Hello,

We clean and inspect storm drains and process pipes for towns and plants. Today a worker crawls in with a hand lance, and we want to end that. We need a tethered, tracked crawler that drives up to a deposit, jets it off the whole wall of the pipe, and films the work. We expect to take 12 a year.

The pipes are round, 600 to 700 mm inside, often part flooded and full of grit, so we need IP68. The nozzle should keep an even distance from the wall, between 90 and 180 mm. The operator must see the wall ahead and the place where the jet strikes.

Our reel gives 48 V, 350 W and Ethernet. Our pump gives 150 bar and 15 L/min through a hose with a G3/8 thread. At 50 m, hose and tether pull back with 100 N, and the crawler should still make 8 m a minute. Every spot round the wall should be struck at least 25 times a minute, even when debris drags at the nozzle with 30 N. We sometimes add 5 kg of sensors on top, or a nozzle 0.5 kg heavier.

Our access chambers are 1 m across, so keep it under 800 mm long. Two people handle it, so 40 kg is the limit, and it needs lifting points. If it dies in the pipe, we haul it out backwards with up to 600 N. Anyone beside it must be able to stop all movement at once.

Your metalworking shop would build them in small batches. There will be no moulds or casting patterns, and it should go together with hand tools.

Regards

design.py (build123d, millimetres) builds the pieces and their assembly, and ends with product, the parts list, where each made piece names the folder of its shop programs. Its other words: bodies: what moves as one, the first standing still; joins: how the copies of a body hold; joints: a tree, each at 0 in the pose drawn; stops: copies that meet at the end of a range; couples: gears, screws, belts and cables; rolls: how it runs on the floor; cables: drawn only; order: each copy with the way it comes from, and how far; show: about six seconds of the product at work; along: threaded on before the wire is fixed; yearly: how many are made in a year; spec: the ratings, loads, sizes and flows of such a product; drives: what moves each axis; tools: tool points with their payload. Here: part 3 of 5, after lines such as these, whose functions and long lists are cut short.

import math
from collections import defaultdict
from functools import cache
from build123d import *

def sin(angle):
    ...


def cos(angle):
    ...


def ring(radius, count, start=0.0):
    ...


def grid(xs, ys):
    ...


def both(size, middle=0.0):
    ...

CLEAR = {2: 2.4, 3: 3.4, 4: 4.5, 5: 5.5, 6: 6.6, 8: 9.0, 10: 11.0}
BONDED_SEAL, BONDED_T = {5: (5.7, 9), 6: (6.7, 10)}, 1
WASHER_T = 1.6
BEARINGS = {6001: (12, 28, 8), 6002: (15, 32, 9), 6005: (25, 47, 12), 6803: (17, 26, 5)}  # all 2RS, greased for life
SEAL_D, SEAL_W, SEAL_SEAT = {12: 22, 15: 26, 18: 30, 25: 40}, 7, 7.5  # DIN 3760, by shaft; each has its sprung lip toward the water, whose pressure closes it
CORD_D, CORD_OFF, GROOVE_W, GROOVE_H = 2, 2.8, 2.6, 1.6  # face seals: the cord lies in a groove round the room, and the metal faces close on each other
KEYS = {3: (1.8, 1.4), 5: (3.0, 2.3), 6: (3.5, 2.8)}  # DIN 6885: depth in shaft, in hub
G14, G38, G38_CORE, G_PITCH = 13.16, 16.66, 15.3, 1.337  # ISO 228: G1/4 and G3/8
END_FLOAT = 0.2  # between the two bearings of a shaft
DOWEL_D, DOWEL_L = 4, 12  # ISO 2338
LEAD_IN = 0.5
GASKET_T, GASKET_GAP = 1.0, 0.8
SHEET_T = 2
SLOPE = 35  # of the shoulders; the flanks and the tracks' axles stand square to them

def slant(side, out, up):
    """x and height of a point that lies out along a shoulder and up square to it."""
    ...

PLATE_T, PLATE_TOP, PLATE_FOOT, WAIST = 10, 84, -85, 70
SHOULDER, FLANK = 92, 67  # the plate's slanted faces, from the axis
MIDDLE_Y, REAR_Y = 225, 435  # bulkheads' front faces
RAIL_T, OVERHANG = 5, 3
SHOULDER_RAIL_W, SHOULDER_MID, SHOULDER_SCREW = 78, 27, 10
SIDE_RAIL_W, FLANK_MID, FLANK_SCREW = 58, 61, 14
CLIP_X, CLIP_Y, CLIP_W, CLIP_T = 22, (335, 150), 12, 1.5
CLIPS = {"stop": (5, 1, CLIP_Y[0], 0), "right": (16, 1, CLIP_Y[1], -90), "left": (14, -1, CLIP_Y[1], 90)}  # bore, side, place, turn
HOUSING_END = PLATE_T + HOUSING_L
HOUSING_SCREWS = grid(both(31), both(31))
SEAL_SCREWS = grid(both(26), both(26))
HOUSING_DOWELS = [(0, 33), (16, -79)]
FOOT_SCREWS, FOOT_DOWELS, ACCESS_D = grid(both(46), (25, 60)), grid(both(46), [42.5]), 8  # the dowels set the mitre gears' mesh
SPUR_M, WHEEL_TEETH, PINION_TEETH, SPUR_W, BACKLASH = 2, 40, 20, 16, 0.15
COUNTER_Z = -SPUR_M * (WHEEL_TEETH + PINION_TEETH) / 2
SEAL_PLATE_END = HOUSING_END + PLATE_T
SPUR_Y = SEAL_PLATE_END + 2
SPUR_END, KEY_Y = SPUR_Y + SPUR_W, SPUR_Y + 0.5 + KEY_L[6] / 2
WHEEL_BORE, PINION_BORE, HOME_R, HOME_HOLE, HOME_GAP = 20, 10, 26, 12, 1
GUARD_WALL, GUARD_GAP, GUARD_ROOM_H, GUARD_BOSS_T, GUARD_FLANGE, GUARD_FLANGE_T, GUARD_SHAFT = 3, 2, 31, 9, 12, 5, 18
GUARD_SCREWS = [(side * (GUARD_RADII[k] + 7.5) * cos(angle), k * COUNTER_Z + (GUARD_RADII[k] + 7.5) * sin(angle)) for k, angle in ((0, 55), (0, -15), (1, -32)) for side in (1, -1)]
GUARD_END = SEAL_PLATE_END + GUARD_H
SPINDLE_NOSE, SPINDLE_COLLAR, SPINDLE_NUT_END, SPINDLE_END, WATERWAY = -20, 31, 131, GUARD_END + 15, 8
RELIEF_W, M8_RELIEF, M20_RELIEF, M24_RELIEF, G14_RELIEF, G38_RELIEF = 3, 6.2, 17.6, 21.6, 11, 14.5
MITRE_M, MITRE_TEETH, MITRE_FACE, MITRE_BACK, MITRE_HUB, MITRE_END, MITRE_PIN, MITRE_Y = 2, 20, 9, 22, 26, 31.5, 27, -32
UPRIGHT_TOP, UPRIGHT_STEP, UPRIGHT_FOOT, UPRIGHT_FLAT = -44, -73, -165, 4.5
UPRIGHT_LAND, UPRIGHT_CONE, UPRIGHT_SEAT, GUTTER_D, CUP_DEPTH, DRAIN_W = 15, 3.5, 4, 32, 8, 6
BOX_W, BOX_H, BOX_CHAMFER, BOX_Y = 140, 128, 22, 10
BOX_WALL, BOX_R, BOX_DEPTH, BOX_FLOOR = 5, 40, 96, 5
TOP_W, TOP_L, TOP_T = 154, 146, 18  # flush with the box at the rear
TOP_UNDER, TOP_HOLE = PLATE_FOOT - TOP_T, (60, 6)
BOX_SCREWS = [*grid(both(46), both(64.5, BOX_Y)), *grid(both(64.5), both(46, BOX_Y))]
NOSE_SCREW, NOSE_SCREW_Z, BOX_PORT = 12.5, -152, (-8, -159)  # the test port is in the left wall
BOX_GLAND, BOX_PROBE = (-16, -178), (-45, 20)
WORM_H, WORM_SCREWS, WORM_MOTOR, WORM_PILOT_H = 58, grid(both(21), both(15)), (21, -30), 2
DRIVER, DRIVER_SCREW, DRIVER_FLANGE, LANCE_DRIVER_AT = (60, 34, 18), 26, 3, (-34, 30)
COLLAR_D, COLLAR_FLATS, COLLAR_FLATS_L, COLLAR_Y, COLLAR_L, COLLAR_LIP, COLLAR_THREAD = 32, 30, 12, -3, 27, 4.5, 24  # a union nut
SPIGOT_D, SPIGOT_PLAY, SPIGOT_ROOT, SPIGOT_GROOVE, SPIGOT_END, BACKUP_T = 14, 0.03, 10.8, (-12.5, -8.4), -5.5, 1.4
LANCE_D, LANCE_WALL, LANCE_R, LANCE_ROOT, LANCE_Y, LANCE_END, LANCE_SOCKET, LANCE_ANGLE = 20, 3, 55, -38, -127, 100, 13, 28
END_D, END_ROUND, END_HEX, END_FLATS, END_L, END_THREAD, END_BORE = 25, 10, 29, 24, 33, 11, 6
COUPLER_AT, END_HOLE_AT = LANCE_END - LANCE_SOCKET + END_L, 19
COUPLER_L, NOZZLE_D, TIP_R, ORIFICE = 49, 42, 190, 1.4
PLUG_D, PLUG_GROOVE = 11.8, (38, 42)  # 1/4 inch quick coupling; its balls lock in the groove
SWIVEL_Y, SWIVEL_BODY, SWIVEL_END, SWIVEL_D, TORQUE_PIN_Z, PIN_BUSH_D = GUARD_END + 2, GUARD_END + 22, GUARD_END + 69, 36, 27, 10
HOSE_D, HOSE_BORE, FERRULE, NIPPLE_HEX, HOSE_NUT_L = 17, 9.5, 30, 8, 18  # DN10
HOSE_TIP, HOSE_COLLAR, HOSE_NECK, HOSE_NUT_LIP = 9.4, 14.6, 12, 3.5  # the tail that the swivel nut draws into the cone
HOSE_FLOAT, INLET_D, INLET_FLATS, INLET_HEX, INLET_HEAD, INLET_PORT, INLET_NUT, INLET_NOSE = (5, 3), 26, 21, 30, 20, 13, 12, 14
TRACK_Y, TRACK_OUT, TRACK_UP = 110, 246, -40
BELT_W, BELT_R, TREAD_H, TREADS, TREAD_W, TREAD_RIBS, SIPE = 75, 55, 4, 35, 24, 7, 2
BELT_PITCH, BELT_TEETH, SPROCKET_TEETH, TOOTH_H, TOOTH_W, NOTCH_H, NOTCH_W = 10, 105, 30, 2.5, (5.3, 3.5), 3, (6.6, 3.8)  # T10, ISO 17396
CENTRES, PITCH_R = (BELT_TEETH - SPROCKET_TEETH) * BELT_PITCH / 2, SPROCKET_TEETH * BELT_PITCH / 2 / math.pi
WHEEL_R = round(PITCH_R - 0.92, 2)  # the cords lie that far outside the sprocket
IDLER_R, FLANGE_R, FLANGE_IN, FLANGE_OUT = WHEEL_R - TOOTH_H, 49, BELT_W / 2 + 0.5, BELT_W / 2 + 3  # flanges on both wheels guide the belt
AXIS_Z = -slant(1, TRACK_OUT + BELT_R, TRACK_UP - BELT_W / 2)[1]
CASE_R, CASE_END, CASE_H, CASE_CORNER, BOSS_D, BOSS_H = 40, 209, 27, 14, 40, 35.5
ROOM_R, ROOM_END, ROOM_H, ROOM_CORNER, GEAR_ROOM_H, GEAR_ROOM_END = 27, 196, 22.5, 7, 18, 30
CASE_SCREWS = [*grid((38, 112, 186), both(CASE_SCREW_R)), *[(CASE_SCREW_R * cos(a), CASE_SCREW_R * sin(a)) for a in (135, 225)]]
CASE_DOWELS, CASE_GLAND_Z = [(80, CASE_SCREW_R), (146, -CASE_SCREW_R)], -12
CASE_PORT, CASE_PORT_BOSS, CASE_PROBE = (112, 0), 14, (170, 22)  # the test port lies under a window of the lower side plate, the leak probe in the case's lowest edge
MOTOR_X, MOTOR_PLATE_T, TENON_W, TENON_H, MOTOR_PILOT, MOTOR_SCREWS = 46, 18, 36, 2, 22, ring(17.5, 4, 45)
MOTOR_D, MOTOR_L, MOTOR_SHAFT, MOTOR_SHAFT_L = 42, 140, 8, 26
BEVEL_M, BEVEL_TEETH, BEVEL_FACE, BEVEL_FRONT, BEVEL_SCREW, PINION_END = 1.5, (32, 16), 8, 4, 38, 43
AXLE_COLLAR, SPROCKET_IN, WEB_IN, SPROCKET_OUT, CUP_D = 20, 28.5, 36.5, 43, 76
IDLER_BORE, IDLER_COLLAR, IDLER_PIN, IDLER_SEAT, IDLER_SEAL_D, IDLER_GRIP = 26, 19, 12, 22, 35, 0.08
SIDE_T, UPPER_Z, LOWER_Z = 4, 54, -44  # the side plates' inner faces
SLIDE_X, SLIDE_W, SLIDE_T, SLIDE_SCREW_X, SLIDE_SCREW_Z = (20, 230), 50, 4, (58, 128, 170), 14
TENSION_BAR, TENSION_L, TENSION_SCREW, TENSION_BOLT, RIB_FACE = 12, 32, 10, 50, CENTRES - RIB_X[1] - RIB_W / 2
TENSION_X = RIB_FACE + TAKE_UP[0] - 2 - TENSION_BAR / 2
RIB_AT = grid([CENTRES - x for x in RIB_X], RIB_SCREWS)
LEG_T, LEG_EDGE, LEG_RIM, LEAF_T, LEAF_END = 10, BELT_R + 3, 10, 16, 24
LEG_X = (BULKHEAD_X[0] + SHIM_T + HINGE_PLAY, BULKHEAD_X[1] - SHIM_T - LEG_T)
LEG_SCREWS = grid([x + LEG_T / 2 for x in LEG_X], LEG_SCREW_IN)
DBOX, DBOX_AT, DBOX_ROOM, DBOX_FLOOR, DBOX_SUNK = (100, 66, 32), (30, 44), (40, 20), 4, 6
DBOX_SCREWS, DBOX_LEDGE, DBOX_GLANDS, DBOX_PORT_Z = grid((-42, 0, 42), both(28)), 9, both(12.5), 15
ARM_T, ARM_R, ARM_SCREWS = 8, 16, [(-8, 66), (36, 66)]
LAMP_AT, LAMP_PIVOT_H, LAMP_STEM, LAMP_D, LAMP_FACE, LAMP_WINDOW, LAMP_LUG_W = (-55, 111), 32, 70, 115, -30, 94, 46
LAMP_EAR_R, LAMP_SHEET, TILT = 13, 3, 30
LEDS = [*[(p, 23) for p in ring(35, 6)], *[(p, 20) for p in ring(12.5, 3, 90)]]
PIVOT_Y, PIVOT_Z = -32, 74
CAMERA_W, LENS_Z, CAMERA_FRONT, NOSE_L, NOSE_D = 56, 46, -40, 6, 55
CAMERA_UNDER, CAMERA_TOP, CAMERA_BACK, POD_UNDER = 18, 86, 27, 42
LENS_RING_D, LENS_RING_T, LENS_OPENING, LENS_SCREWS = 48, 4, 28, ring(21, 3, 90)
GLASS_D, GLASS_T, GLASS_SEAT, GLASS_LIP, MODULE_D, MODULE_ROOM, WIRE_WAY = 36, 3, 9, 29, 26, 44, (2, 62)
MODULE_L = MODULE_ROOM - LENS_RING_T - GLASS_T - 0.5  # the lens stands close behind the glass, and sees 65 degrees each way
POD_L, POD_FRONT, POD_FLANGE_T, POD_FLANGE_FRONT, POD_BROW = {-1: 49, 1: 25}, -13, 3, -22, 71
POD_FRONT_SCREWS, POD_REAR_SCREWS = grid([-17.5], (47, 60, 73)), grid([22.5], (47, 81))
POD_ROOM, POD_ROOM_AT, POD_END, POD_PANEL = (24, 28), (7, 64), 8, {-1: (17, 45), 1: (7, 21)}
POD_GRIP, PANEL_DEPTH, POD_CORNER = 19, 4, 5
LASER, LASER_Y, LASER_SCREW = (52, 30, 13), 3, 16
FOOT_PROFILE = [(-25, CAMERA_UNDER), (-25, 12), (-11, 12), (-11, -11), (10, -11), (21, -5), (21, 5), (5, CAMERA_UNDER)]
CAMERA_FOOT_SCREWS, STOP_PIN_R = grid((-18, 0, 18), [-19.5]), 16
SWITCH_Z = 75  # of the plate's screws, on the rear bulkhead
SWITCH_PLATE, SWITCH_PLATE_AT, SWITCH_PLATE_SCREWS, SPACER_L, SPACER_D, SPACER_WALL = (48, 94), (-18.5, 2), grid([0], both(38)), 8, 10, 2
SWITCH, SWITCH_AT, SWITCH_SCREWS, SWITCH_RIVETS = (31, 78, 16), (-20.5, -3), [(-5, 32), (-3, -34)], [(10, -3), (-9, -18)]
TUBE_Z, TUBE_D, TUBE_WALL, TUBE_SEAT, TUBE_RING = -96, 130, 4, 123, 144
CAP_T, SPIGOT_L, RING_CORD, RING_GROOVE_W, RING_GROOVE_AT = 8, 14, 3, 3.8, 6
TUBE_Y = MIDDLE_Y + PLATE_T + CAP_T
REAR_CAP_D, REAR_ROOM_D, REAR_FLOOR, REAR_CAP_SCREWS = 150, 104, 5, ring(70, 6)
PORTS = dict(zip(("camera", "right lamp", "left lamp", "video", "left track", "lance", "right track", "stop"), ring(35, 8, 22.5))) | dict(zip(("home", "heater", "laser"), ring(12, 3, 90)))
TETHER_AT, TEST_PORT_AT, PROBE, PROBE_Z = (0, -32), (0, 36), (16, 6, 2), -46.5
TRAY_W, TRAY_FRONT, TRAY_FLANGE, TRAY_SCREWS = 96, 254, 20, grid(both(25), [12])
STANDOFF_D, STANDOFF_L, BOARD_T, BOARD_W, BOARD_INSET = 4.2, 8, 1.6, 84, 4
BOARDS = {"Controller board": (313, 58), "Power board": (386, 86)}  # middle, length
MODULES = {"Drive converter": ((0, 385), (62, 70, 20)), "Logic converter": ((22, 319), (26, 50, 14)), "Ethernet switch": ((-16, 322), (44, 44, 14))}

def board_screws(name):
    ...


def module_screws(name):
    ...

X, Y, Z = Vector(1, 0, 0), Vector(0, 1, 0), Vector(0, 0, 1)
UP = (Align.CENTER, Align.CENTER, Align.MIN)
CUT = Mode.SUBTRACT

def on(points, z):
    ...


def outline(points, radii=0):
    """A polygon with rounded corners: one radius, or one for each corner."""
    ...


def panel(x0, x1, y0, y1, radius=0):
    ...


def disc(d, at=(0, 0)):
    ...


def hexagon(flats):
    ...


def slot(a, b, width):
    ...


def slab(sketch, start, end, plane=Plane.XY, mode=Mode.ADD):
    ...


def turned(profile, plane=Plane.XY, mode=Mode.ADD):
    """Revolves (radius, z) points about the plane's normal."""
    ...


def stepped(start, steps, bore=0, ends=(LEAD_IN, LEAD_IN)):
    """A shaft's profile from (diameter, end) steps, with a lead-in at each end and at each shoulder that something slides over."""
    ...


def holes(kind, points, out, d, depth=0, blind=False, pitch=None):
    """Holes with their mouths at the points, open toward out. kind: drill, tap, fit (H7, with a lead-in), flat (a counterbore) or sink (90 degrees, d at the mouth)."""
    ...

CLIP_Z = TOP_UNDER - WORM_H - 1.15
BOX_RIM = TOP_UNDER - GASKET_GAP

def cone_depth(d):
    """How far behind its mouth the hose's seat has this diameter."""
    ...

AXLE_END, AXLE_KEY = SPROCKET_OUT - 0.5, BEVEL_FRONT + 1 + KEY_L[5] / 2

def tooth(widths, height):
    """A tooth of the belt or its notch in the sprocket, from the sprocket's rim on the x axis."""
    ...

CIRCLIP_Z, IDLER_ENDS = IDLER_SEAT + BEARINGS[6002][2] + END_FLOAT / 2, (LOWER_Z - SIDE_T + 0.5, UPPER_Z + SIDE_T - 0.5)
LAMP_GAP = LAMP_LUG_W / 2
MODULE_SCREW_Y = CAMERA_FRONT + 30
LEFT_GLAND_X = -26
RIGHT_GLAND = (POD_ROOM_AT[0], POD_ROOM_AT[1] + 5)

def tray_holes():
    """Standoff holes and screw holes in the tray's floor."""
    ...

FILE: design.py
@cache
def make_track_gearmotor():
    """Planetary stage, motor and encoder, behind the face at z = 0."""
    with BuildPart() as case:
        turned(stepped(-MOTOR_L, [(MOTOR_D - 6, 14 - MOTOR_L), (MOTOR_D, -60), (MOTOR_D - 2, -56), (MOTOR_D - 0.1, 0), (MOTOR_PILOT - 0.03, 2)]))
        turned(stepped(-14.1, [(30.2, -8.9), (MOTOR_SHAFT + 0.1, 2)], ends=(0, 0)), mode=CUT)
        holes("drill", on(MOTOR_SCREWS, 0), Z, 4, 8)
    return case.part


@cache
def make_track_gearmotor_shaft():
    with BuildPart() as shaft:
        turned(stepped(-14, [(30, -9), (MOTOR_SHAFT, MOTOR_SHAFT_L)]))
        slab(panel(0, MOTOR_SHAFT / 2 + 3 - KEYS[3][0], *both(1.5)), 8, MOTOR_SHAFT_L - 2)  # its key
    return shaft.part


WORM_NOSE = BOX_Y - BOX_W / 2 + BOX_WALL - MITRE_Y


@cache
def make_worm_gearmotor():
    """From its hollow output, at its mounting face."""
    with BuildPart() as case:
        slab(outline([(-24, WORM_NOSE), (24, WORM_NOSE), (46, -11), (46, 30), (-28, 30), (-28, WORM_NOSE + 4)], 2), -WORM_H + 0.2, 0)
        turned(stepped(30, [(57, 92), (36, 101)]), Plane((WORM_MOTOR[0], 0, WORM_MOTOR[1]), z_dir=Y))
        turned(stepped(0, [(SEAL_D[UPRIGHT_LAND] - 0.03, WORM_PILOT_H)], ends=(0, LEAD_IN)))
        turned(stepped(-WORM_H, [(22.1, -36.1), (34.2, -23.9), (22.1, WORM_PILOT_H)], ends=(0, 0)), mode=CUT)
        holes("drill", on(WORM_SCREWS, 0), Z, 5, 10)
        holes("drill", [(x, WORM_NOSE, NOSE_SCREW_Z - TOP_UNDER) for x in both(NOSE_SCREW)], -Y, 4, 9)
    return case.part


@cache
def make_worm_output():
    with BuildPart() as sleeve:
        turned(stepped(-WORM_H, [(22, -36), (34, -24), (22, -0.5)]))
        slab(disc(12.04) - panel(UPRIGHT_FLAT + 0.02, 12, *both(12)), -WORM_H, 0, mode=CUT)
    return sleeve.part


@cache
def make_motor_driver():
    l, w, h = DRIVER
    with BuildPart() as driver:
        slab(panel(*both(l / 2), *both(w / 2), 3), 0, DRIVER_FLANGE)
        slab(panel(*both(DRIVER_SCREW - 5), *both(w / 2), 2), DRIVER_FLANGE, h)
        holes("drill", on(grid(both(DRIVER_SCREW), [0]), DRIVER_FLANGE), Z, CLEAR[3], DRIVER_FLANGE)
    return driver.part


@cache
def make_home_sensor():
    with BuildPart() as sensor:
        turned(stepped(0, [(8, 32), (6, 38)]))
    return sensor.part


SWIVEL_COLLAR = SWIVEL_BODY + 8


@cache
def make_swivel_rotor():
    with BuildPart() as rotor:
        slab(hexagon(24), SWIVEL_Y, SWIVEL_BODY - 1)
        turned(stepped(SWIVEL_BODY - 1, [(15, SWIVEL_COLLAR), (26, SWIVEL_COLLAR + 12), (15, SWIVEL_END - 15)], ends=(0, LEAD_IN)))
        slab(disc(G38), SWIVEL_Y, SPINDLE_END, mode=CUT)
        slab(disc(WATERWAY), SWIVEL_Y, SWIVEL_END, mode=CUT)
    return rotor.part


@cache
def make_swivel_housing():
    """Its pin stands with a rubber bush in a slot of the middle bulkhead."""
    with BuildPart() as housing:
        turned(stepped(SWIVEL_BODY, [(SWIVEL_D, SWIVEL_END)], ends=(1, 1)))
        slab(slot((0, 10), (0, TORQUE_PIN_Z), 12), SWIVEL_END - 12, SWIVEL_END - 2)
        slab(disc(6, (0, TORQUE_PIN_Z)), SWIVEL_END - 2, MIDDLE_Y + PLATE_T)
        turned(stepped(SWIVEL_BODY, [(15.06, SWIVEL_COLLAR - 0.1), (26.2, SWIVEL_COLLAR + 12.1), (15.06, SWIVEL_END - 14.9), (WATERWAY, SWIVEL_END - 12), (G38, SWIVEL_END)], ends=(0, 0)), mode=CUT)
    return housing.part


@cache
def make_hose_nipple():
    """A crimped fitting: thread below z = 0, hexagon and ferrule above."""
    with BuildPart() as fitting:
        slab(hexagon(24), 0, NIPPLE_HEX)
        turned(stepped(-12, [(G38, 0), (HOSE_D + 4, NIPPLE_HEX + FERRULE)], WATERWAY, (1, 1)))
        slab(disc(HOSE_D), NIPPLE_HEX, NIPPLE_HEX + FERRULE, mode=CUT)
        slab(disc(WATERWAY), 0, NIPPLE_HEX, mode=CUT)
    return fitting.part


HOSE_SEAT = INLET_NOSE - RELIEF_W - HOSE_NUT_L  # the cone's mouth, from the hose's end


@cache
def make_hose_tail():
    """A crimped fitting: its cone seals in the inlet union, metal on metal."""
    tip, heel = (HOSE_SEAT - cone_depth(d) for d in (HOSE_TIP, HOSE_COLLAR))
    with BuildPart() as fitting:
        turned([(0, tip), (HOSE_TIP / 2, tip), (HOSE_COLLAR / 2, heel), (HOSE_COLLAR / 2, -HOSE_NUT_LIP), (HOSE_NECK / 2, -HOSE_NUT_LIP), (HOSE_NECK / 2, 0), (0, 0)])
        turned(stepped(-1, [(HOSE_D + 4, FERRULE)], ends=(0, 1)))
        turned(stepped(tip, [(WATERWAY, 0), (HOSE_D, FERRULE)], ends=(0, 0)), mode=CUT)
    return fitting.part


@cache
def make_hose_nut():
    """Captive on the tail's neck; its lip bears on the collar behind the cone."""
    with BuildPart() as nut:
        slab(hexagon(22) - disc(HOSE_NECK + 0.2), -HOSE_NUT_L, -1.2)
        slab(disc(G38), -HOSE_NUT_L, -HOSE_NUT_LIP, mode=CUT)
    return nut.part


@cache
def make_coupler():
    with BuildPart() as coupler:
        slab(hexagon(27), 2, 15)
        turned(stepped(0, [(24, 17), (27, 19), (24, 21), (34, 26), (28, 28), (30, 40), (28, 42), (33, 46), (22, COUPLER_L)], ends=(1, 1)))
        turned(stepped(0, [(G14, END_THREAD + 1), (END_BORE, 28), (PLUG_D, PLUG_GROOVE[0]), (PLUG_D - 2, PLUG_GROOVE[1]), (PLUG_D, COUPLER_L)], ends=(0, 0)), mode=CUT)
    return coupler.part


NOZZLE_L = TIP_R - COUPLER_AT


@cache
def make_nozzle_plug():
    with BuildPart() as plug:
        turned(stepped(28, [(PLUG_D, PLUG_GROOVE[0]), (PLUG_D - 2, PLUG_GROOVE[1]), (PLUG_D, COUPLER_L), (15, COUPLER_L + 7), (12, COUPLER_L + 10), (15, NOZZLE_L - 3)], ends=(0, LEAD_IN)))
        turned([(0, 28), (END_BORE / 2, 28), (END_BORE / 2, NOZZLE_L - 10), (ORIFICE / 2, NOZZLE_L - 6), (ORIFICE / 2, NOZZLE_L), (0, NOZZLE_L)], mode=CUT)
    return plug.part


@cache
def make_nozzle_tip():
    base, rim = COUPLER_L + 4, NOZZLE_D / 2
    with BuildPart() as tip:
        with BuildSketch(Plane.XZ):
            with BuildLine():
                Polyline((11, base), (7.5, base), (7.5, base + 3), (6, base + 3), (6, base + 6), (7.5, base + 6), (7.5, NOZZLE_L - 3), (rim - 4, NOZZLE_L - 2), (rim - 3, NOZZLE_L), (rim, NOZZLE_L))
                RadiusArc((rim, NOZZLE_L), (11, base), 20)
            make_face()
        revolve(axis=Axis.Z)
        with Locations((0, 0, base)), PolarLocations(rim - 1, 12):
            Box(8, 1.6, NOZZLE_L - base - 5, align=UP, mode=CUT)
    return tip.part


def round_belt(along):
    """Place and outward angle on the belt's inside, so far along its cords."""
    arc = math.pi * PITCH_R
    half, along = divmod(along, arc + CENTRES)
    angle = 90 + 180 * min(along / arc, 1)
    x, y = WHEEL_R * cos(angle) + max(along - arc, 0), WHEEL_R * sin(angle)
    return Location((CENTRES - x, -y), angle + 180) if half else Location((x, y), angle)


@cache
def make_belt():
    """A stock timing belt; grooves ground across and along its rubber backing leave the tread blocks."""
    loop, tread_pitch = lambda r: slot((0, 0), (CENTRES, 0), 2 * r), BELT_TEETH * BELT_PITCH / TREADS
    back, gap = BELT_R - WHEEL_R, tread_pitch - TREAD_W
    with BuildPart() as belt:
        with BuildSketch(Plane.XY.offset(-BELT_W / 2)):
            add(loop(BELT_R))
            add(loop(WHEEL_R), mode=CUT)
            with Locations(*[round_belt((k + 0.5) * BELT_PITCH) for k in range(BELT_TEETH)]):
                add(tooth(TOOTH_W, TOOTH_H))
            with Locations(*[round_belt((k + 0.5) * tread_pitch) for k in range(TREADS)]):
                add(panel(back - TREAD_H, back + 1, *both(gap / 2)), mode=CUT)
        extrude(amount=BELT_W)
        with BuildSketch(*[Plane.XY.offset(BELT_W * (k / TREAD_RIBS - 0.5) - SIPE / 2) for k in range(1, TREAD_RIBS)]):
            add(loop(BELT_R + 1) - loop(BELT_R - SIPE))
        extrude(amount=SIPE, mode=CUT)
    return belt.part


LAMP_PLANE = Plane((0, 0, LAMP_STEM), (0, 1, 0), (1, 0, 0))


@cache
def make_lamp():
    """From its pivot. The corners of its lug meet the bracket at the ends of the tilt."""
    rim, deep = LAMP_D / 2, LAMP_PIVOT_H - 8
    wide = (LAMP_PIVOT_H - deep * cos(TILT)) / sin(TILT)
    with BuildPart() as lamp:
        turned([(0, LAMP_FACE + 12), (LAMP_WINDOW / 2, LAMP_FACE + 12), (LAMP_WINDOW / 2, LAMP_FACE), (rim - 4, LAMP_FACE), (rim, LAMP_FACE + 4), (rim, LAMP_FACE + 16), (rim - 6, LAMP_FACE + 20), (rim - 20, 16), (0, 18)], LAMP_PLANE)
        for y in (-35, -25, -15, 15, 25, 35):
            slab(panel(*both(2.5, y), -38, rim), -4, 20, LAMP_PLANE, CUT)  # cooling fins
        slab(outline([(-wide, -deep), (wide, -deep), (11, 0), (11, 28), (-14, 28), (-14, 0)]), *both(LAMP_LUG_W / 2), Plane.XZ)
        for span in (both(11), both(3, LAMP_LUG_W / 2), both(3, -LAMP_LUG_W / 2)):
            slab(panel(*both(2 * wide), *span), -deep, -12, mode=CUT)
        holes("drill", [(0, LAMP_LUG_W / 2, 0)], Y, 6.2, LAMP_LUG_W)
    return lamp.part


def led_planes():
    return [(Plane((LAMP_FACE, y, LAMP_STEM + z), z_dir=X), d) for (y, z), d in LEDS]


@cache
def make_lamp_lens():
    """One moulding, with a cup for each LED."""
    with BuildPart() as lens:
        slab(disc(LAMP_WINDOW), LAMP_FACE + 1, LAMP_FACE + 10, LAMP_PLANE)
        for plane, d in led_planes():
            turned([(0, 1), (d / 2, 1), (d / 2 - 2, 4), (4.5, 6), (4.5, 10), (0, 10)], plane, CUT)
    return lens.part


@cache
def make_lamp_leds():
    with BuildPart() as leds:
        slab(disc(LAMP_WINDOW), LAMP_FACE + 10, LAMP_FACE + 12, LAMP_PLANE)
        for plane, _ in led_planes():
            turned([(0, 3), (2.5, 3.5), (4.5, 6), (4.5, 10), (0, 10)], plane)
    return leds.part


@cache
def make_camera_module():
    """From its back, with the lens toward z."""
    with BuildPart() as module:
        turned([(0, 0), (MODULE_D / 2, 0), (MODULE_D / 2, MODULE_L - 7), (8, MODULE_L - 7), (8, MODULE_L), (5, MODULE_L), (4, MODULE_L - 1.5), (0, MODULE_L - 0.5)])
    return module.part


ENCODER = (28, 3, 16)


@cache
def make_block(length, width, height):
    with BuildPart() as block:
        Box(length, width, height, align=UP)
    return block.part


@cache
def make_line_laser():
    with BuildPart() as laser:
        slab(panel(*both(LASER[0] / 2), *both(LASER[1] / 2), 1.5), 0, LASER[2])
        holes("drill", on(grid(both(LASER_SCREW), [0]), LASER[2]), Z, CLEAR[4], LASER[2])
    return laser.part


PADDLE, PADDLE_WINDOW = (-10, 15.5, 1, 38.5), [(-1, 3), (9, 3), (9, 14), (-6, 27), (-8, 25), (-1, 17)]


@cache
def make_stop_switch():
    w, l, h = SWITCH
    with BuildPart() as switch:
        slab(panel(*both(w / 2), *both(l / 2), 3), 0, h)
        slab(panel(*both(w), *both(l)) - panel(*both(w / 2 - 0.5), *both(l / 2 - 0.5), 2.5), h - 9, h - 8, mode=CUT)  # seam of its cover
        for at in SWITCH_RIVETS:
            turned([(0, h), (2.5, h), (1.5, h + 1), (0, h + 1)], Plane((*at, 0)))
        holes("drill", on(SWITCH_SCREWS, h), Z, CLEAR[4], h)
    return switch.part


@cache
def make_stop_paddle():
    with BuildPart() as paddle:
        slab(panel(*PADDLE, 3) - disc(8, SWITCH_SCREWS[0]) - outline(PADDLE_WINDOW, [1, 1, 4, 1, 1, 3]), SWITCH[2], SWITCH[2] + 3)
    return paddle.part


@cache
def make_stop_lever():
    edge = SWITCH[0] / 2
    with BuildPart() as lever:
        slab(outline([(edge, -8), (edge, -14), (edge + 1, -14), (edge + 4, -30), (edge + 5.5, -30), (edge + 2, -8)]), SWITCH[2] - 7, SWITCH[2])
    return lever.part


@cache
def make_stop_corner():
    """The bright corner guard of the switch."""
    w, l, h = SWITCH
    with BuildPart() as guard:
        slab(outline([(-w / 2, -21), (-w / 2, -l / 2 + 1), (-7, -l / 2 + 1), (-7, -35.5), (-13, -35.5), (-14, -21)], [0.5, 1, 0.5, 0.5, 5, 0.5]), h, h + 1)
    return guard.part

@cache
def make_module(name):
    w, l, h = MODULES[name][1]
    with BuildPart() as module:
        slab(panel(*both(w / 2), *both(l / 2), 2), -h, 0)
        holes("drill", on(module_screws(name), 0), Z, 3, 6)
    return module.part


@cache
def make_tether_socket():
    with BuildPart() as part:
        slab(hexagon(26), 0, 7)
        turned(stepped(-CAP_T - REAR_FLOOR, [(20, 0), (24, 26)]))
        slab(disc(17), 12, 26, mode=CUT)
        for at in ring(5, 8):
            slab(disc(1.5, at), 12, 22)
    return part.part


# ================================================================ where each copy stands, in the order of assembly
PLACES, BODIES, JOINS, NAMED = defaultdict(list), defaultdict(list), [], {}
AXIS = Pos(0, 0, AXIS_Z)
HANDS = {1: "right", -1: "left"}


def aim(frame, points, out, across=None):
    """Places at the points of a frame, with their z along out."""
    return [frame * Location(Plane(origin=point, x_dir=across, z_dir=out)) for point in points]


def toward(frame, vector):
    return [round(v, 5) for v in (frame * Location(vector)).position - frame.position]


def point_of(frame, point):
    return [round(v, 3) for v in (frame * Location(point)).position]


def heading(before, point, after):
    """The way of a cable that runs smoothly through three points."""
    return (Vector(point) - Vector(before)).normalized() + (Vector(after) - Vector(point)).normalized()


def fore(y):
    """For plates across the pipe: the rear face at y, z toward the front."""
    return AXIS * Location(Plane((0, y, 0), X, -Y))


def aft(y=0, z=0):
    """For shafts along the pipe, z toward the rear."""
    return AXIS * Location(Plane((0, y, z), -X, Y))


def behind(off=0):
    """For the stop switch, off the rear bulkhead: x up, y to the right, z toward the rear."""
    return aft(REAR_Y + PLATE_T + off, SWITCH_Z) * Rot(0, 0, 90)


def shoulder(side):
    return AXIS * Rot(0, side * SLOPE, 0) * Pos(side * SHOULDER_MID, 0, SHOULDER)


def flank(side):
    return AXIS * Rot(0, side * (90 + SLOPE), 0) * Pos(-side * FLANK_MID, 0, FLANK)


def clip_frame(name):
    _, side, y, turn = CLIPS[name]
    return flank(side) * (Pos(side * CLIP_X, y, RAIL_T) * Rot(0, 0, turn) if turn else Pos(side * CLIP_X, y, 0) * FLIP)  # the stop switch's clip lies inside the rail


def track(side):
    """Its y runs inboard on the right and outboard on the left."""
    (x, z), (ax, az) = slant(side, TRACK_OUT, TRACK_UP), slant(side, 0, 1)
    return AXIS * Location(Plane((x, TRACK_Y, z), Y, (ax, 0, az)))


def case(side):
    return track(side) * Pos(CENTRES, 0, 0) * Rot(0, 0, 180)


def case_probe(side):
    return case(side) * Pos(CASE_PROBE[0], side * CASE_PROBE[1], -ROOM_H)


def lamp_frame(side):
    return track(side) * Pos(LAMP_AT[0], side * LAMP_AT[1], UPPER_Z + SIDE_T + ARM_T + LAMP_SHEET + LAMP_PIVOT_H)


def driver_box_frame(side):
    return track(side) * Pos(DBOX_AT[0], side * DBOX_AT[1], LOWER_Z - SIDE_T)


CAMERA = AXIS * Pos(0, PIVOT_Y, PIVOT_Z)
TRAY = AXIS * Pos(0, 0, TUBE_Z)
STOP = behind(SPACER_L + SIDE_T) * Pos(*SWITCH_AT)
FRONT_CAP, REAR_CAP = aft(TUBE_Y, TUBE_Z), fore(REAR_Y + PLATE_T) * Pos(0, TUBE_Z)
LANCE = fore(LANCE_ROOT) * Rot(0, 0, -LANCE_ANGLE)
FLIP = Rot(180, 0, 0)


def along_lance(radius):
    return LANCE * Pos(radius, 0, LANCE_ROOT - LANCE_Y) * Rot(0, 90, 0)


class Bench:
    """The steps of one subassembly. A copy comes in against its own z unless a way is given."""

    def __init__(self, name, body="frame"):
        self.name, self.body, self.steps = name, body, []

    def place(self, piece, at, body=None):
        PLACES[piece].append(at)
        BODIES[body or self.body].append(copy := f"{piece}-{len(PLACES[piece])}")
        return copy

    def step(self, copies, way, travel, **more):
        straight = {} if "path" in more else {"from": list(way), "travel": travel}
        self.steps.append({"put": copies, **straight, **more} if self.steps else {"put": copies})

    def put(self, piece, places, way=None, travel=40, body=None, press=None, **more):
        places = places if isinstance(places, list) else [places]
        copies = [self.place(piece, at, body) for at in places]
        self.step(copies, way or toward(places[0], Z), travel, **more)
        JOINS.extend([copy, press, "press"] for copy in copies if press)
        return copies[0]

    def unit(self, parts, way, travel=60):
        """The parts of one bought unit: (piece, place, body) each."""
        copies = [self.place(*part) for part in parts]
        self.step(copies, way, travel)
        return copies

    def screws(self, kind, thread, length, frame, points, out, body=None, sunk=12, **more):
        """Screws without a lock nut go in with medium thread locker"""
        return self.put(f"{kind} screw M{thread}x{length}", aim(frame, points, out), travel=length + sunk, body=body, **more)

    def sealed(self, kind, thread, length, frame, points, out):
        """Screws whose holes lead into a dry room, each on a bonded seal."""
        self.put(f"Bonded seal M{thread}", aim(frame, points, out), travel=15)
        self.screws(kind, thread, length, frame, [Vector(point) + out * BONDED_T for point in points], out)

    def probe(self, at, wall):
        """A self-adhesive leak probe."""
        JOINS.append([self.put("Leak probe", at), wall, "glue"])

    def bearing(self, number, at, way, turning, travel=40):
        return self.unit([(f"Bearing {number} outer ring", at, None), (f"Bearing {number} inner ring", at, turning)], way, travel)

    def take(self, other, way=Z, travel=100, **more):
        first = not self.steps
        self.steps.append({"group": other.name, "steps": other.steps})
        self.steps.append({"put": ["@" + other.name]} if first else {"put": ["@" + other.name], "from": list(way), "travel": travel, **more})


def build_case(side):
    """The sealed case with its motor, bevel gears and sprocket; it is packed with grease."""
    hand, frame, named = HANDS[side], case(side), NAMED[side]
    body, drive, motor = (f"{hand} {name}" for name in ("track frame", "sprocket", "motor"))
    up, down, seat_w = toward(frame, Z), toward(frame, -Z), BEARINGS[6002][2]

    def half(name, piece, turn):
        bench = Bench(f"{hand} {name}", body)
        shell = bench.put(piece, frame)
        bench.put("Lip seal 15", frame * turn * Pos(0, 0, GEAR_ROOM_H + seat_w + SEAL_SEAT - SEAL_W), toward(frame * turn, -Z), press=shell)
        return bench, shell

    lid, housing = half("housing", "Track housing", Pos())
    lid.put("Dowel 4x12", aim(frame, on(CASE_DOWELS, DOWEL_L / 2), -Z), press=housing)
    lid.put("Case cord", frame * Pos(0, 0, GROOVE_H / 2), down)
    bench, cover = half("track", "Track cover", FLIP)
    bench.probe(case_probe(side), cover)

    gear, pinion = Bench(f"{hand} gearmotor", body), Bench(f"{hand} pinion with bearing", body)
    face = frame * Location(Plane((MOTOR_X, 0, 0), Y, -X))
    cone = face * Pos(0, 0, MOTOR_X) * FLIP
    named["motor"] = gear.unit([("Track gearmotor", face, body), ("Track gearmotor shaft", face, motor)], toward(face, Z))
    gear.put("Motor plate", face)
    gear.screws("Button", 4, 25, face, on(MOTOR_SCREWS, MOTOR_PLATE_T), Z)
    named["pinion"] = pinion.put("Bevel pinion", cone, body=motor)
    JOINS.append([pinion.bearing(6803, cone * Pos(0, 0, MOTOR_X - MOTOR_PLATE_T), toward(cone, Z), motor)[1], named["pinion"], "press"])
    gear.take(pinion, toward(face, Z), 40)
    gear.screws("Set", 4, 4, cone, [(-MOTOR_SHAFT / 2 - 4, 0, BEVEL_SCREW)], -X, motor, sunk=22)
    bench.take(gear, up, 70)

    shaft = Bench(f"{hand} axle with bearings", body)
    axle = shaft.put("Drive axle", frame, body=drive)
    shaft.put("Key 5", frame * Pos(BEARINGS[6002][0] / 2 - KEYS[5][0], 0, AXLE_KEY), toward(frame, X), 6, drive, axle)
    named["wheel"] = shaft.put("Bevel wheel", frame, up, 50, drive)
    for turn in (Pos(), FLIP):
        JOINS.append([shaft.bearing(6002, frame * turn * Pos(0, 0, GEAR_ROOM_H), toward(frame * turn, Z), drive)[1], axle, "press"])
    bench.take(shaft, up, 70)
    bench.take(lid, up, 60)
    bench.screws("Cap", 4, 30, frame, on(CASE_SCREWS, 5 - CASE_H), -Z)
    bench.put("Gland M12", aim(frame, [(CASE_END, 0, CASE_GLAND_Z)], X))
    bench.sealed("Button", 5, 8, frame, on([CASE_PORT], -BOSS_H), -Z)
    for turn in (Pos(), FLIP):
        named["sprocket"] = bench.put("Sprocket", frame * turn, body=drive)
        end_screw(bench, frame * turn * Pos(0, 0, SPROCKET_OUT), drive)
    for run in (1, -1):
        bench.put("Slide rail", frame * (Pos() if run > 0 else FLIP) * Pos(0, CASE_R, 0), toward(frame, run * Y))
        bench.screws("Countersunk", 4, 10, frame, [(x, run * (CASE_R + SLIDE_T), SLIDE_SCREW_Z) for x in SLIDE_SCREW_X], run * Y)
    return bench


def end_screw(bench, frame, body=None):
    bench.put("Axle washer", frame, body=body)
    bench.screws("Button", 6, 12, frame, [(0, 0, WASHER_T)], Z, body)


def build_track(side):
    hand, frame, named = HANDS[side], track(side), NAMED.setdefault(side, {})
    body, up, down = f"{hand} track frame", toward(frame, Z), toward(frame, -Z)
    inboard = lambda points, z: [(x, side * y, z) for x, y in points]
    flat = lambda z, t: frame * (Pos(0, 0, z) if side > 0 else Pos(0, 0, z + t) * FLIP)
    bench = build_case(side)

    def fit_plate(piece, inner, out):
        """A side plate with its tensioner, whose bolt bears on the case's front rib."""
        outer, middle = inner + out.Z * SIDE_T, inner - out.Z * TENSION_BAR / 2
        plate, jack = Bench(f"{hand} {piece.lower()}", body), Bench(f"{hand} {piece.lower()} jack", body)
        plate.put(piece, flat(min(inner, outer), SIDE_T))
        plate.put("Tension block", frame * Pos(TENSION_X, 0, middle), toward(frame, -out))
        plate.screws("Button", 4, 12, frame, on(grid([TENSION_X], both(TENSION_SCREW)), outer), out)
        jack.put("Bolt M5x50", aim(frame, [(RIB_FACE - TENSION_BOLT, 0, middle)], -X, Y))
        jack.put("Nut M5", aim(frame, [(TENSION_X - TENSION_BAR / 2, 0, middle)], -X, Y), toward(frame, X))
        plate.take(jack, toward(frame, -X), 40)
        bench.take(plate, toward(frame, out), 40)
        bench.screws("Button", 5, 12, frame, on(RIB_AT, outer), out)

    wheel = Bench(f"{hand} idler wheel", f"{hand} idler")
    named["idler"] = wheel.put("Idler", frame)
    axle = wheel.put("Idler axle", frame, up, 120, body)
    for end in (frame, frame * FLIP):
        outer, _ = wheel.bearing(6002, end * Pos(0, 0, IDLER_SEAT), toward(end, Z), body, 50)
        circlip = wheel.put("Circlip", end * Pos(0, 0, CIRCLIP_Z + 0.05), body=body, in_place="opened")
        wheel.put("Idler seal", end * Pos(0, 0, FLANGE_OUT - SEAL_SEAT), press=named["idler"])
        JOINS.extend([[outer, named["idler"], "press"], [circlip, axle, "snap"]])

    fit_plate("Lower side plate", LOWER_Z, -Z)
    bench.take(wheel, up, 130)
    end_screw(bench, frame * Pos(0, 0, LOWER_Z - SIDE_T) * FLIP)
    named["belt"] = bench.put("Belt", case(side), up, 120, in_place="opened")  # the endless belt is slipped on slack, with the case slid forward
    named["legs"] = [bench.put("Leg", aim(frame, [(x + LEG_T * (side < 0), 0, 0)], side * X, side * Y), up, 110) for x in LEG_X]
    bench.screws("Button", 5, 16, frame, inboard(LEG_SCREWS, LOWER_Z - SIDE_T), -Z)  # the holes' play sets the legs to the leaf, over a feeler gauge
    fit_plate("Upper side plate", UPPER_Z, Z)
    bench.screws("Button", 5, 16, frame, inboard(LEG_SCREWS, UPPER_Z + SIDE_T), Z)
    end_screw(bench, frame * Pos(0, 0, UPPER_Z + SIDE_T))

    box, rim = Bench(f"{hand} driver box", body), driver_box_frame(side)
    box.put("Driver box", rim)
    box.put("Motor driver", rim * Pos(0, 0, DBOX_LEDGE - DBOX[2]))
    box.screws("Cap", 3, 8, rim, on(grid(both(DRIVER_SCREW), [0]), DBOX_LEDGE - DBOX[2] + DRIVER_FLANGE), Z)
    for y in DBOX_GLANDS:
        box.put("Gland M12", aim(rim, [(DBOX[0] / 2, y, -DBOX_PORT_Z)], X, Z))
    box.sealed("Button", 5, 8, rim, [(-DBOX[0] / 2, 0, -DBOX_PORT_Z)], -X)
    box.put("Driver cord", rim * Pos(0, 0, -GROOVE_H / 2))
    bench.take(box, down, 50)
    bench.screws("Cap", 4, 30, rim, on(DBOX_SCREWS, DBOX_SUNK - DBOX[2]), -Z)

    top = UPPER_Z + SIDE_T + ARM_T
    bench.put("Lamp arm", flat(UPPER_Z + SIDE_T, ARM_T), up)
    bench.screws("Button", 6, 20, frame, inboard(ARM_SCREWS, top), Z)
    bench.put("Lock nut M6", aim(frame, inboard(ARM_SCREWS, UPPER_Z), -Z), travel=15)
    named["bracket"] = bench.put("Lamp bracket", lamp_frame(side))
    bench.put("Bolt M8x35", aim(frame, inboard([LAMP_AT], top + LAMP_SHEET), Z), travel=70)
    bench.put("Lock nut M8", aim(frame, inboard([LAMP_AT], top - ARM_T), -Z), travel=35)
    fit_lamp(bench, side)
    return bench


def fit_lamp(bench, side):
    frame, lamp, body = lamp_frame(side), f"{HANDS[side]} lamp", f"{HANDS[side]} track frame"
    NAMED[side]["lamp"] = bench.unit([(piece, frame, lamp) for piece in ("Lamp", "Lamp lens", "Lamp LEDs")], toward(frame, Z), 50)[0]
    bench.put("Bolt M6x70", aim(frame, [(0, side * (LAMP_GAP + LAMP_SHEET), 0)], side * Y), travel=76, body=body)
    bench.put("Lock nut M6", aim(frame, [(0, -side * (LAMP_GAP + LAMP_SHEET), 0)], -side * Y), travel=25, body=body)


def build_head():
    """The front plate with spindle, countershaft and their gears. The housing's two faces, the sensor's thread and all pipe threads are made up with sealant"""
    bench, front, counter = Bench("head"), fore(PLATE_T), aft(0, COUNTER_Z) * Rot(0, 0, 180 / PINION_TEETH)
    housing = bench.put("Spindle housing", fore(HOUSING_END))
    for number, piece, frame, body in ((6005, "Spindle", aft(), "lance"), (6001, "Countershaft", counter, "countershaft")):
        shaft, width = Bench(f"{body} with bearings"), BEARINGS[number][2]
        NAMED[piece] = shaft.put(piece, frame, body=body)
        for y, way in ((PLATE_T, -Y), (HOUSING_END - width - END_FLOAT, Y)):
            JOINS.append([shaft.bearing(number, frame * Pos(0, 0, y), way, body, 90)[1], NAMED[piece], "press"])
        bench.take(shaft, -Y, 180)
    bench.put("Dowel 4x12", aim(front, on(HOUSING_DOWELS, -DOWEL_L / 2), Z), press=housing)
    bench.put("Dowel 4x12", aim(fore(HOUSING_END), on(HOUSING_DOWELS, DOWEL_L / 2), -Z), press=housing)
    for piece, frame, floor, out, way in (("Front plate", front, SEAL_SEAT, -Z, -Y), ("Seal plate", fore(SEAL_PLATE_END), PLATE_T - SEAL_SEAT, Z, Y)):
        cover = Bench(piece.lower() + " with seals")
        plate = cover.put(piece, frame)
        for shaft, z in ((25, 0), (12, COUNTER_Z)):
            cover.put(f"Lip seal {shaft}", aim(frame, [Vector(0, z, floor) + out * SEAL_W], -out), -way, press=plate)
        bench.take(cover, way, 70)
    bench.put("Washer M8", aim(front, on(HOUSING_SCREWS, PLATE_T), Z))
    bench.screws("Cap", 8, 30, front, on(HOUSING_SCREWS, PLATE_T + WASHER_T), Z)
    bench.screws("Cap", 5, 16, fore(SEAL_PLATE_END), on(SEAL_SCREWS, 5.5), -Z)
    bench.put("Key 6", aft() * Pos(WHEEL_BORE / 2 - KEYS[6][0], 0, KEY_Y), -X, 60, "lance", NAMED["Spindle"])
    bench.put("Key 3", counter * Pos(PINION_BORE / 2 - KEYS[3][0], 0, KEY_Y), -X, 60, "countershaft", NAMED["Countershaft"])
    bench.put("Spur wheel", aft(SPUR_Y), travel=60, body="lance")
    bench.put("Thin nut M20", aft(SPUR_END), body="lance")
    bench.put("Spur pinion", counter * Pos(0, 0, SPUR_Y), travel=60, body="countershaft")
    bench.put("Washer M8", aft(SPUR_END, COUNTER_Z), body="countershaft")
    bench.put("Lock nut M8", aft(SPUR_END + WASHER_T, COUNTER_Z), body="countershaft")
    guard = Bench("guard")
    shell = guard.put("Gear guard", aft(SEAL_PLATE_END))
    guard.put("Lip seal 18", aft(SEAL_PLATE_END + GUARD_ROOM_H + SEAL_SEAT - SEAL_W), -Y, 50, press=shell)
    guard.put("Guard cord", aft(SEAL_PLATE_END + GROOVE_H / 2), -Y)
    guard.put("Home sensor", aft(SPUR_END + HOME_GAP, HOME_R))
    guard.put("Sensor nut", aft(GUARD_END, HOME_R))
    bench.take(guard, Y, 70)
    bench.screws("Button", 4, 12, aft(SEAL_PLATE_END), on(GUARD_SCREWS, GUARD_FLANGE_T), Z)
    _, swivel = bench.unit([("Swivel rotor", aft(), "lance"), ("Swivel housing", aft(), None)], Y, 30)
    bench.put("Pin bush", aft(MIDDLE_Y, TORQUE_PIN_Z), travel=15, press=swivel)
    mitre = counter * Pos(0, 0, MITRE_Y)
    gear = bench.put("Mitre gear", mitre, -Y, body="countershaft")
    bench.put("Spring pin 4x26", aim(mitre, [(-MITRE_HUB / 2, 0, MITRE_PIN)], X), travel=40, body="countershaft", press=gear)
    return bench


def build_box():
    bench, top = Bench("motor box"), AXIS * Pos(0, 0, TOP_UNDER)
    plate = bench.put("Top plate", top)
    output = top * Pos(0, MITRE_Y, 0)
    bench.put("Dowel 4x12", aim(top, on(FOOT_DOWELS, TOP_T - DOWEL_L / 2), Z), press=plate)
    bench.put("Lip seal 15", output * Pos(0, 0, UPRIGHT_SEAT), press=plate)
    bench.unit([("Worm gearmotor", output, None), ("Worm output", output, "upright shaft")], -Z)
    bench.sealed("Cap", 5, 20, output, on(WORM_SCREWS, TOP_T - 6), Z)
    driver = top * Pos(*LANCE_DRIVER_AT) * Rot(0, 0, 90) * FLIP
    bench.put("Motor driver", driver)
    bench.screws("Cap", 3, 8, driver, on(grid(both(DRIVER_SCREW), [0]), DRIVER_FLANGE), Z)
    bench.put("Thrust washer", output * Pos(0, 0, TOP_T))
    shaft, frame = Bench("upright shaft with gear", "upright shaft"), AXIS * Pos(0, MITRE_Y, 0)
    shaft.put("Upright shaft", frame)
    mitre = frame * Pos(0, 0, COUNTER_Z) * FLIP
    gear = shaft.put("Mitre gear", mitre, Z, 80)
    shaft.put("Spring pin 4x26", aim(mitre, [(-MITRE_HUB / 2, 0, MITRE_PIN)], X), press=gear)
    bench.take(shaft, Z, 90)
    clip = bench.put("E-clip", frame * Pos(0, 0, CLIP_Z + 0.025) * Rot(0, 0, 180), toward(frame, X), 12, "upright shaft")
    JOINS.append([clip, "Upright shaft-1", "snap"])
    bench.put("Box gasket", top * Pos(0, 0, -(GASKET_GAP + GASKET_T) / 2), -Z, 80)
    shell = Bench("box with probe")
    shell.probe(AXIS * Pos(*BOX_PROBE, BOX_RIM - BOX_DEPTH), shell.put("Motor box", AXIS * Pos(0, 0, BOX_RIM)))
    bench.take(shell, -Z, 80)
    bench.screws("Cap", 4, 20, top, on(BOX_SCREWS, TOP_T - 7), Z)
    bench.put("Seal screw", aim(AXIS, [(x, BOX_Y - BOX_W / 2, NOSE_SCREW_Z) for x in both(NOSE_SCREW)], -Y))
    bench.put("Gland M12", aim(AXIS, [(BOX_GLAND[0], BOX_Y + BOX_W / 2, BOX_GLAND[1])], Y))
    bench.sealed("Cap", 5, 8, AXIS, [(-BOX_W / 2, *BOX_PORT)], -X)
    return bench


def seal_ring(bench, cap):
    bench.put("O-ring 118x3", cap * Pos(0, 0, RING_GROOVE_AT + RING_GROOVE_W / 2), in_place="opened")


def build_tray():
    shelf = Bench("tray")
    tray = shelf.put("Tray", TRAY)
    shelf.put("Standoff", aim(TRAY, on(tray_holes()[0], -SHEET_T), Z), -Z, press=tray)
    for name, (at, _) in MODULES.items():
        shelf.put(name, TRAY * Pos(*at, -SHEET_T), -Z)
    shelf.screws("Button", 3, 6, TRAY, on(tray_holes()[1], 0), Z)
    bench = Bench("rear cap with tray")
    bench.put("Rear cap", REAR_CAP)
    seal_ring(bench, REAR_CAP)
    bench.put("Tether socket", aim(REAR_CAP, [(*TETHER_AT, -CAP_T)], -Z))
    bench.sealed("Button", 6, 12, REAR_CAP, [(*TEST_PORT_AT, -CAP_T)], -Z)
    bench.probe(REAR_CAP * Pos(0, PROBE_Z, REAR_FLOOR), "Rear cap-1")
    bench.take(shelf, -Y, 40)
    bench.screws("Cap", 4, 8, REAR_CAP, on(TRAY_SCREWS, REAR_FLOOR + SHEET_T), Z)
    for name, (middle, _) in BOARDS.items():
        frame = TRAY * Pos(0, middle, STANDOFF_L - SHEET_T)
        bench.put(name, frame)
        bench.screws("Button", 3, 6, frame, on(board_screws(name), BOARD_T), Z)
    return bench


def build_camera():
    bench = Bench("camera head", "camera")
    bench.put("Camera body", CAMERA)
    lens = lambda depth: aim(CAMERA, [(0, CAMERA_FRONT + depth, LENS_Z)], -Y, X)[0]
    bench.put("Camera module", lens(MODULE_ROOM), travel=60)
    bench.screws("Set", 4, 10, CAMERA, [(0, MODULE_SCREW_Y, LENS_Z - MODULE_D / 2 - 10)], -Z)
    bench.put("O-ring 29x2.5", lens((GLASS_SEAT + LENS_RING_T + GLASS_T) / 2))
    bench.put("Window", lens(LENS_RING_T + GLASS_T))
    bench.put("Lens ring", lens(LENS_RING_T))
    bench.screws("Cap", 2, 6, lens(LENS_RING_T), on(LENS_SCREWS, LENS_RING_T - 2), Z)
    for side, piece in ((-1, "Left pod"), (1, "Right pod")):
        face = CAMERA * Pos(side * (CAMERA_W / 2 + GASKET_GAP), 0, 0)
        bench.put("Pod gasket", aim(CAMERA, [(side * (CAMERA_W + GASKET_GAP) / 2 - GASKET_T / 2, 0, 0)], X, Y), side * X)
        shell = Bench(piece.lower(), "camera")
        pod_copy = shell.put(piece, face)
        if side < 0:
            encoder = shell.put("Video encoder", face * Pos(-20, POD_ROOM_AT[0] - (POD_ROOM[0] - ENCODER[1]) / 2, POD_ROOM_AT[1] - ENCODER[2] / 2), X)
            JOINS.append([encoder, pod_copy, "glue"])  # thermal adhesive
        bench.take(shell, side * X, 30)
        bench.screws("Cap", 3, 10, face, [(side * POD_FLANGE_T, y, z) for y, z in POD_FRONT_SCREWS], side * X)
        bench.screws("Cap", 3, 25, face, [(side * POD_GRIP, y, z) for y, z in POD_REAR_SCREWS], side * X, sunk=POD_L[side])
        bench.put("Gland M16", aim(face, [(LEFT_GLAND_X, CAMERA_BACK, POD_ROOM_AT[1])], Y) if side < 0 else aim(face, [(POD_L[1], *RIGHT_GLAND)], X))
    bench.put("Gland M12", aim(CAMERA, [(0, CAMERA_BACK, WIRE_WAY[1])], Y))
    top = CAMERA * Pos(0, LASER_Y, CAMERA_TOP)
    bench.put("Line laser", top)
    bench.put("Cap plate", top * Pos(0, 0, LASER[2]))
    bench.screws("Cap", 4, 25, top, on(grid(both(LASER_SCREW), [0]), LASER[2] + SHEET_T), Z)
    bench.put("O-ring 6x1.5", CAMERA * Pos(0, MODULE_SCREW_Y, CAMERA_UNDER + 0.6), -Z)
    bench.put("Camera foot", CAMERA, -Z)
    bench.screws("Cap", 4, 12, CAMERA, on(CAMERA_FOOT_SCREWS, FOOT_PROFILE[1][1]), -Z)
    return bench


def build_lance():
    bench = Bench("lance with nut", "lance")
    foot = bench.put("Lance foot", aft())
    bench.put("Hub collar", fore(COLLAR_Y))
    tube = bench.put("Lance", LANCE)
    end = bench.put("Lance end", along_lance(LANCE_END - LANCE_SOCKET))
    JOINS.extend([piece, tube, "weld"] for piece in (foot, end))  # TIG, purged inside; tested at 225 bar
    bench.put("Back-up ring", aft(SPIGOT_GROOVE[0]), in_place="opened")
    bench.put("O-ring 10.5x2", aft((sum(SPIGOT_GROOVE) + BACKUP_T) / 2), in_place="opened")
    return bench


def port(name):
    """A socket's flange, inside the front cap."""
    x, z = PORTS[name]
    return fore(TUBE_Y) * Pos(x, TUBE_Z + z)
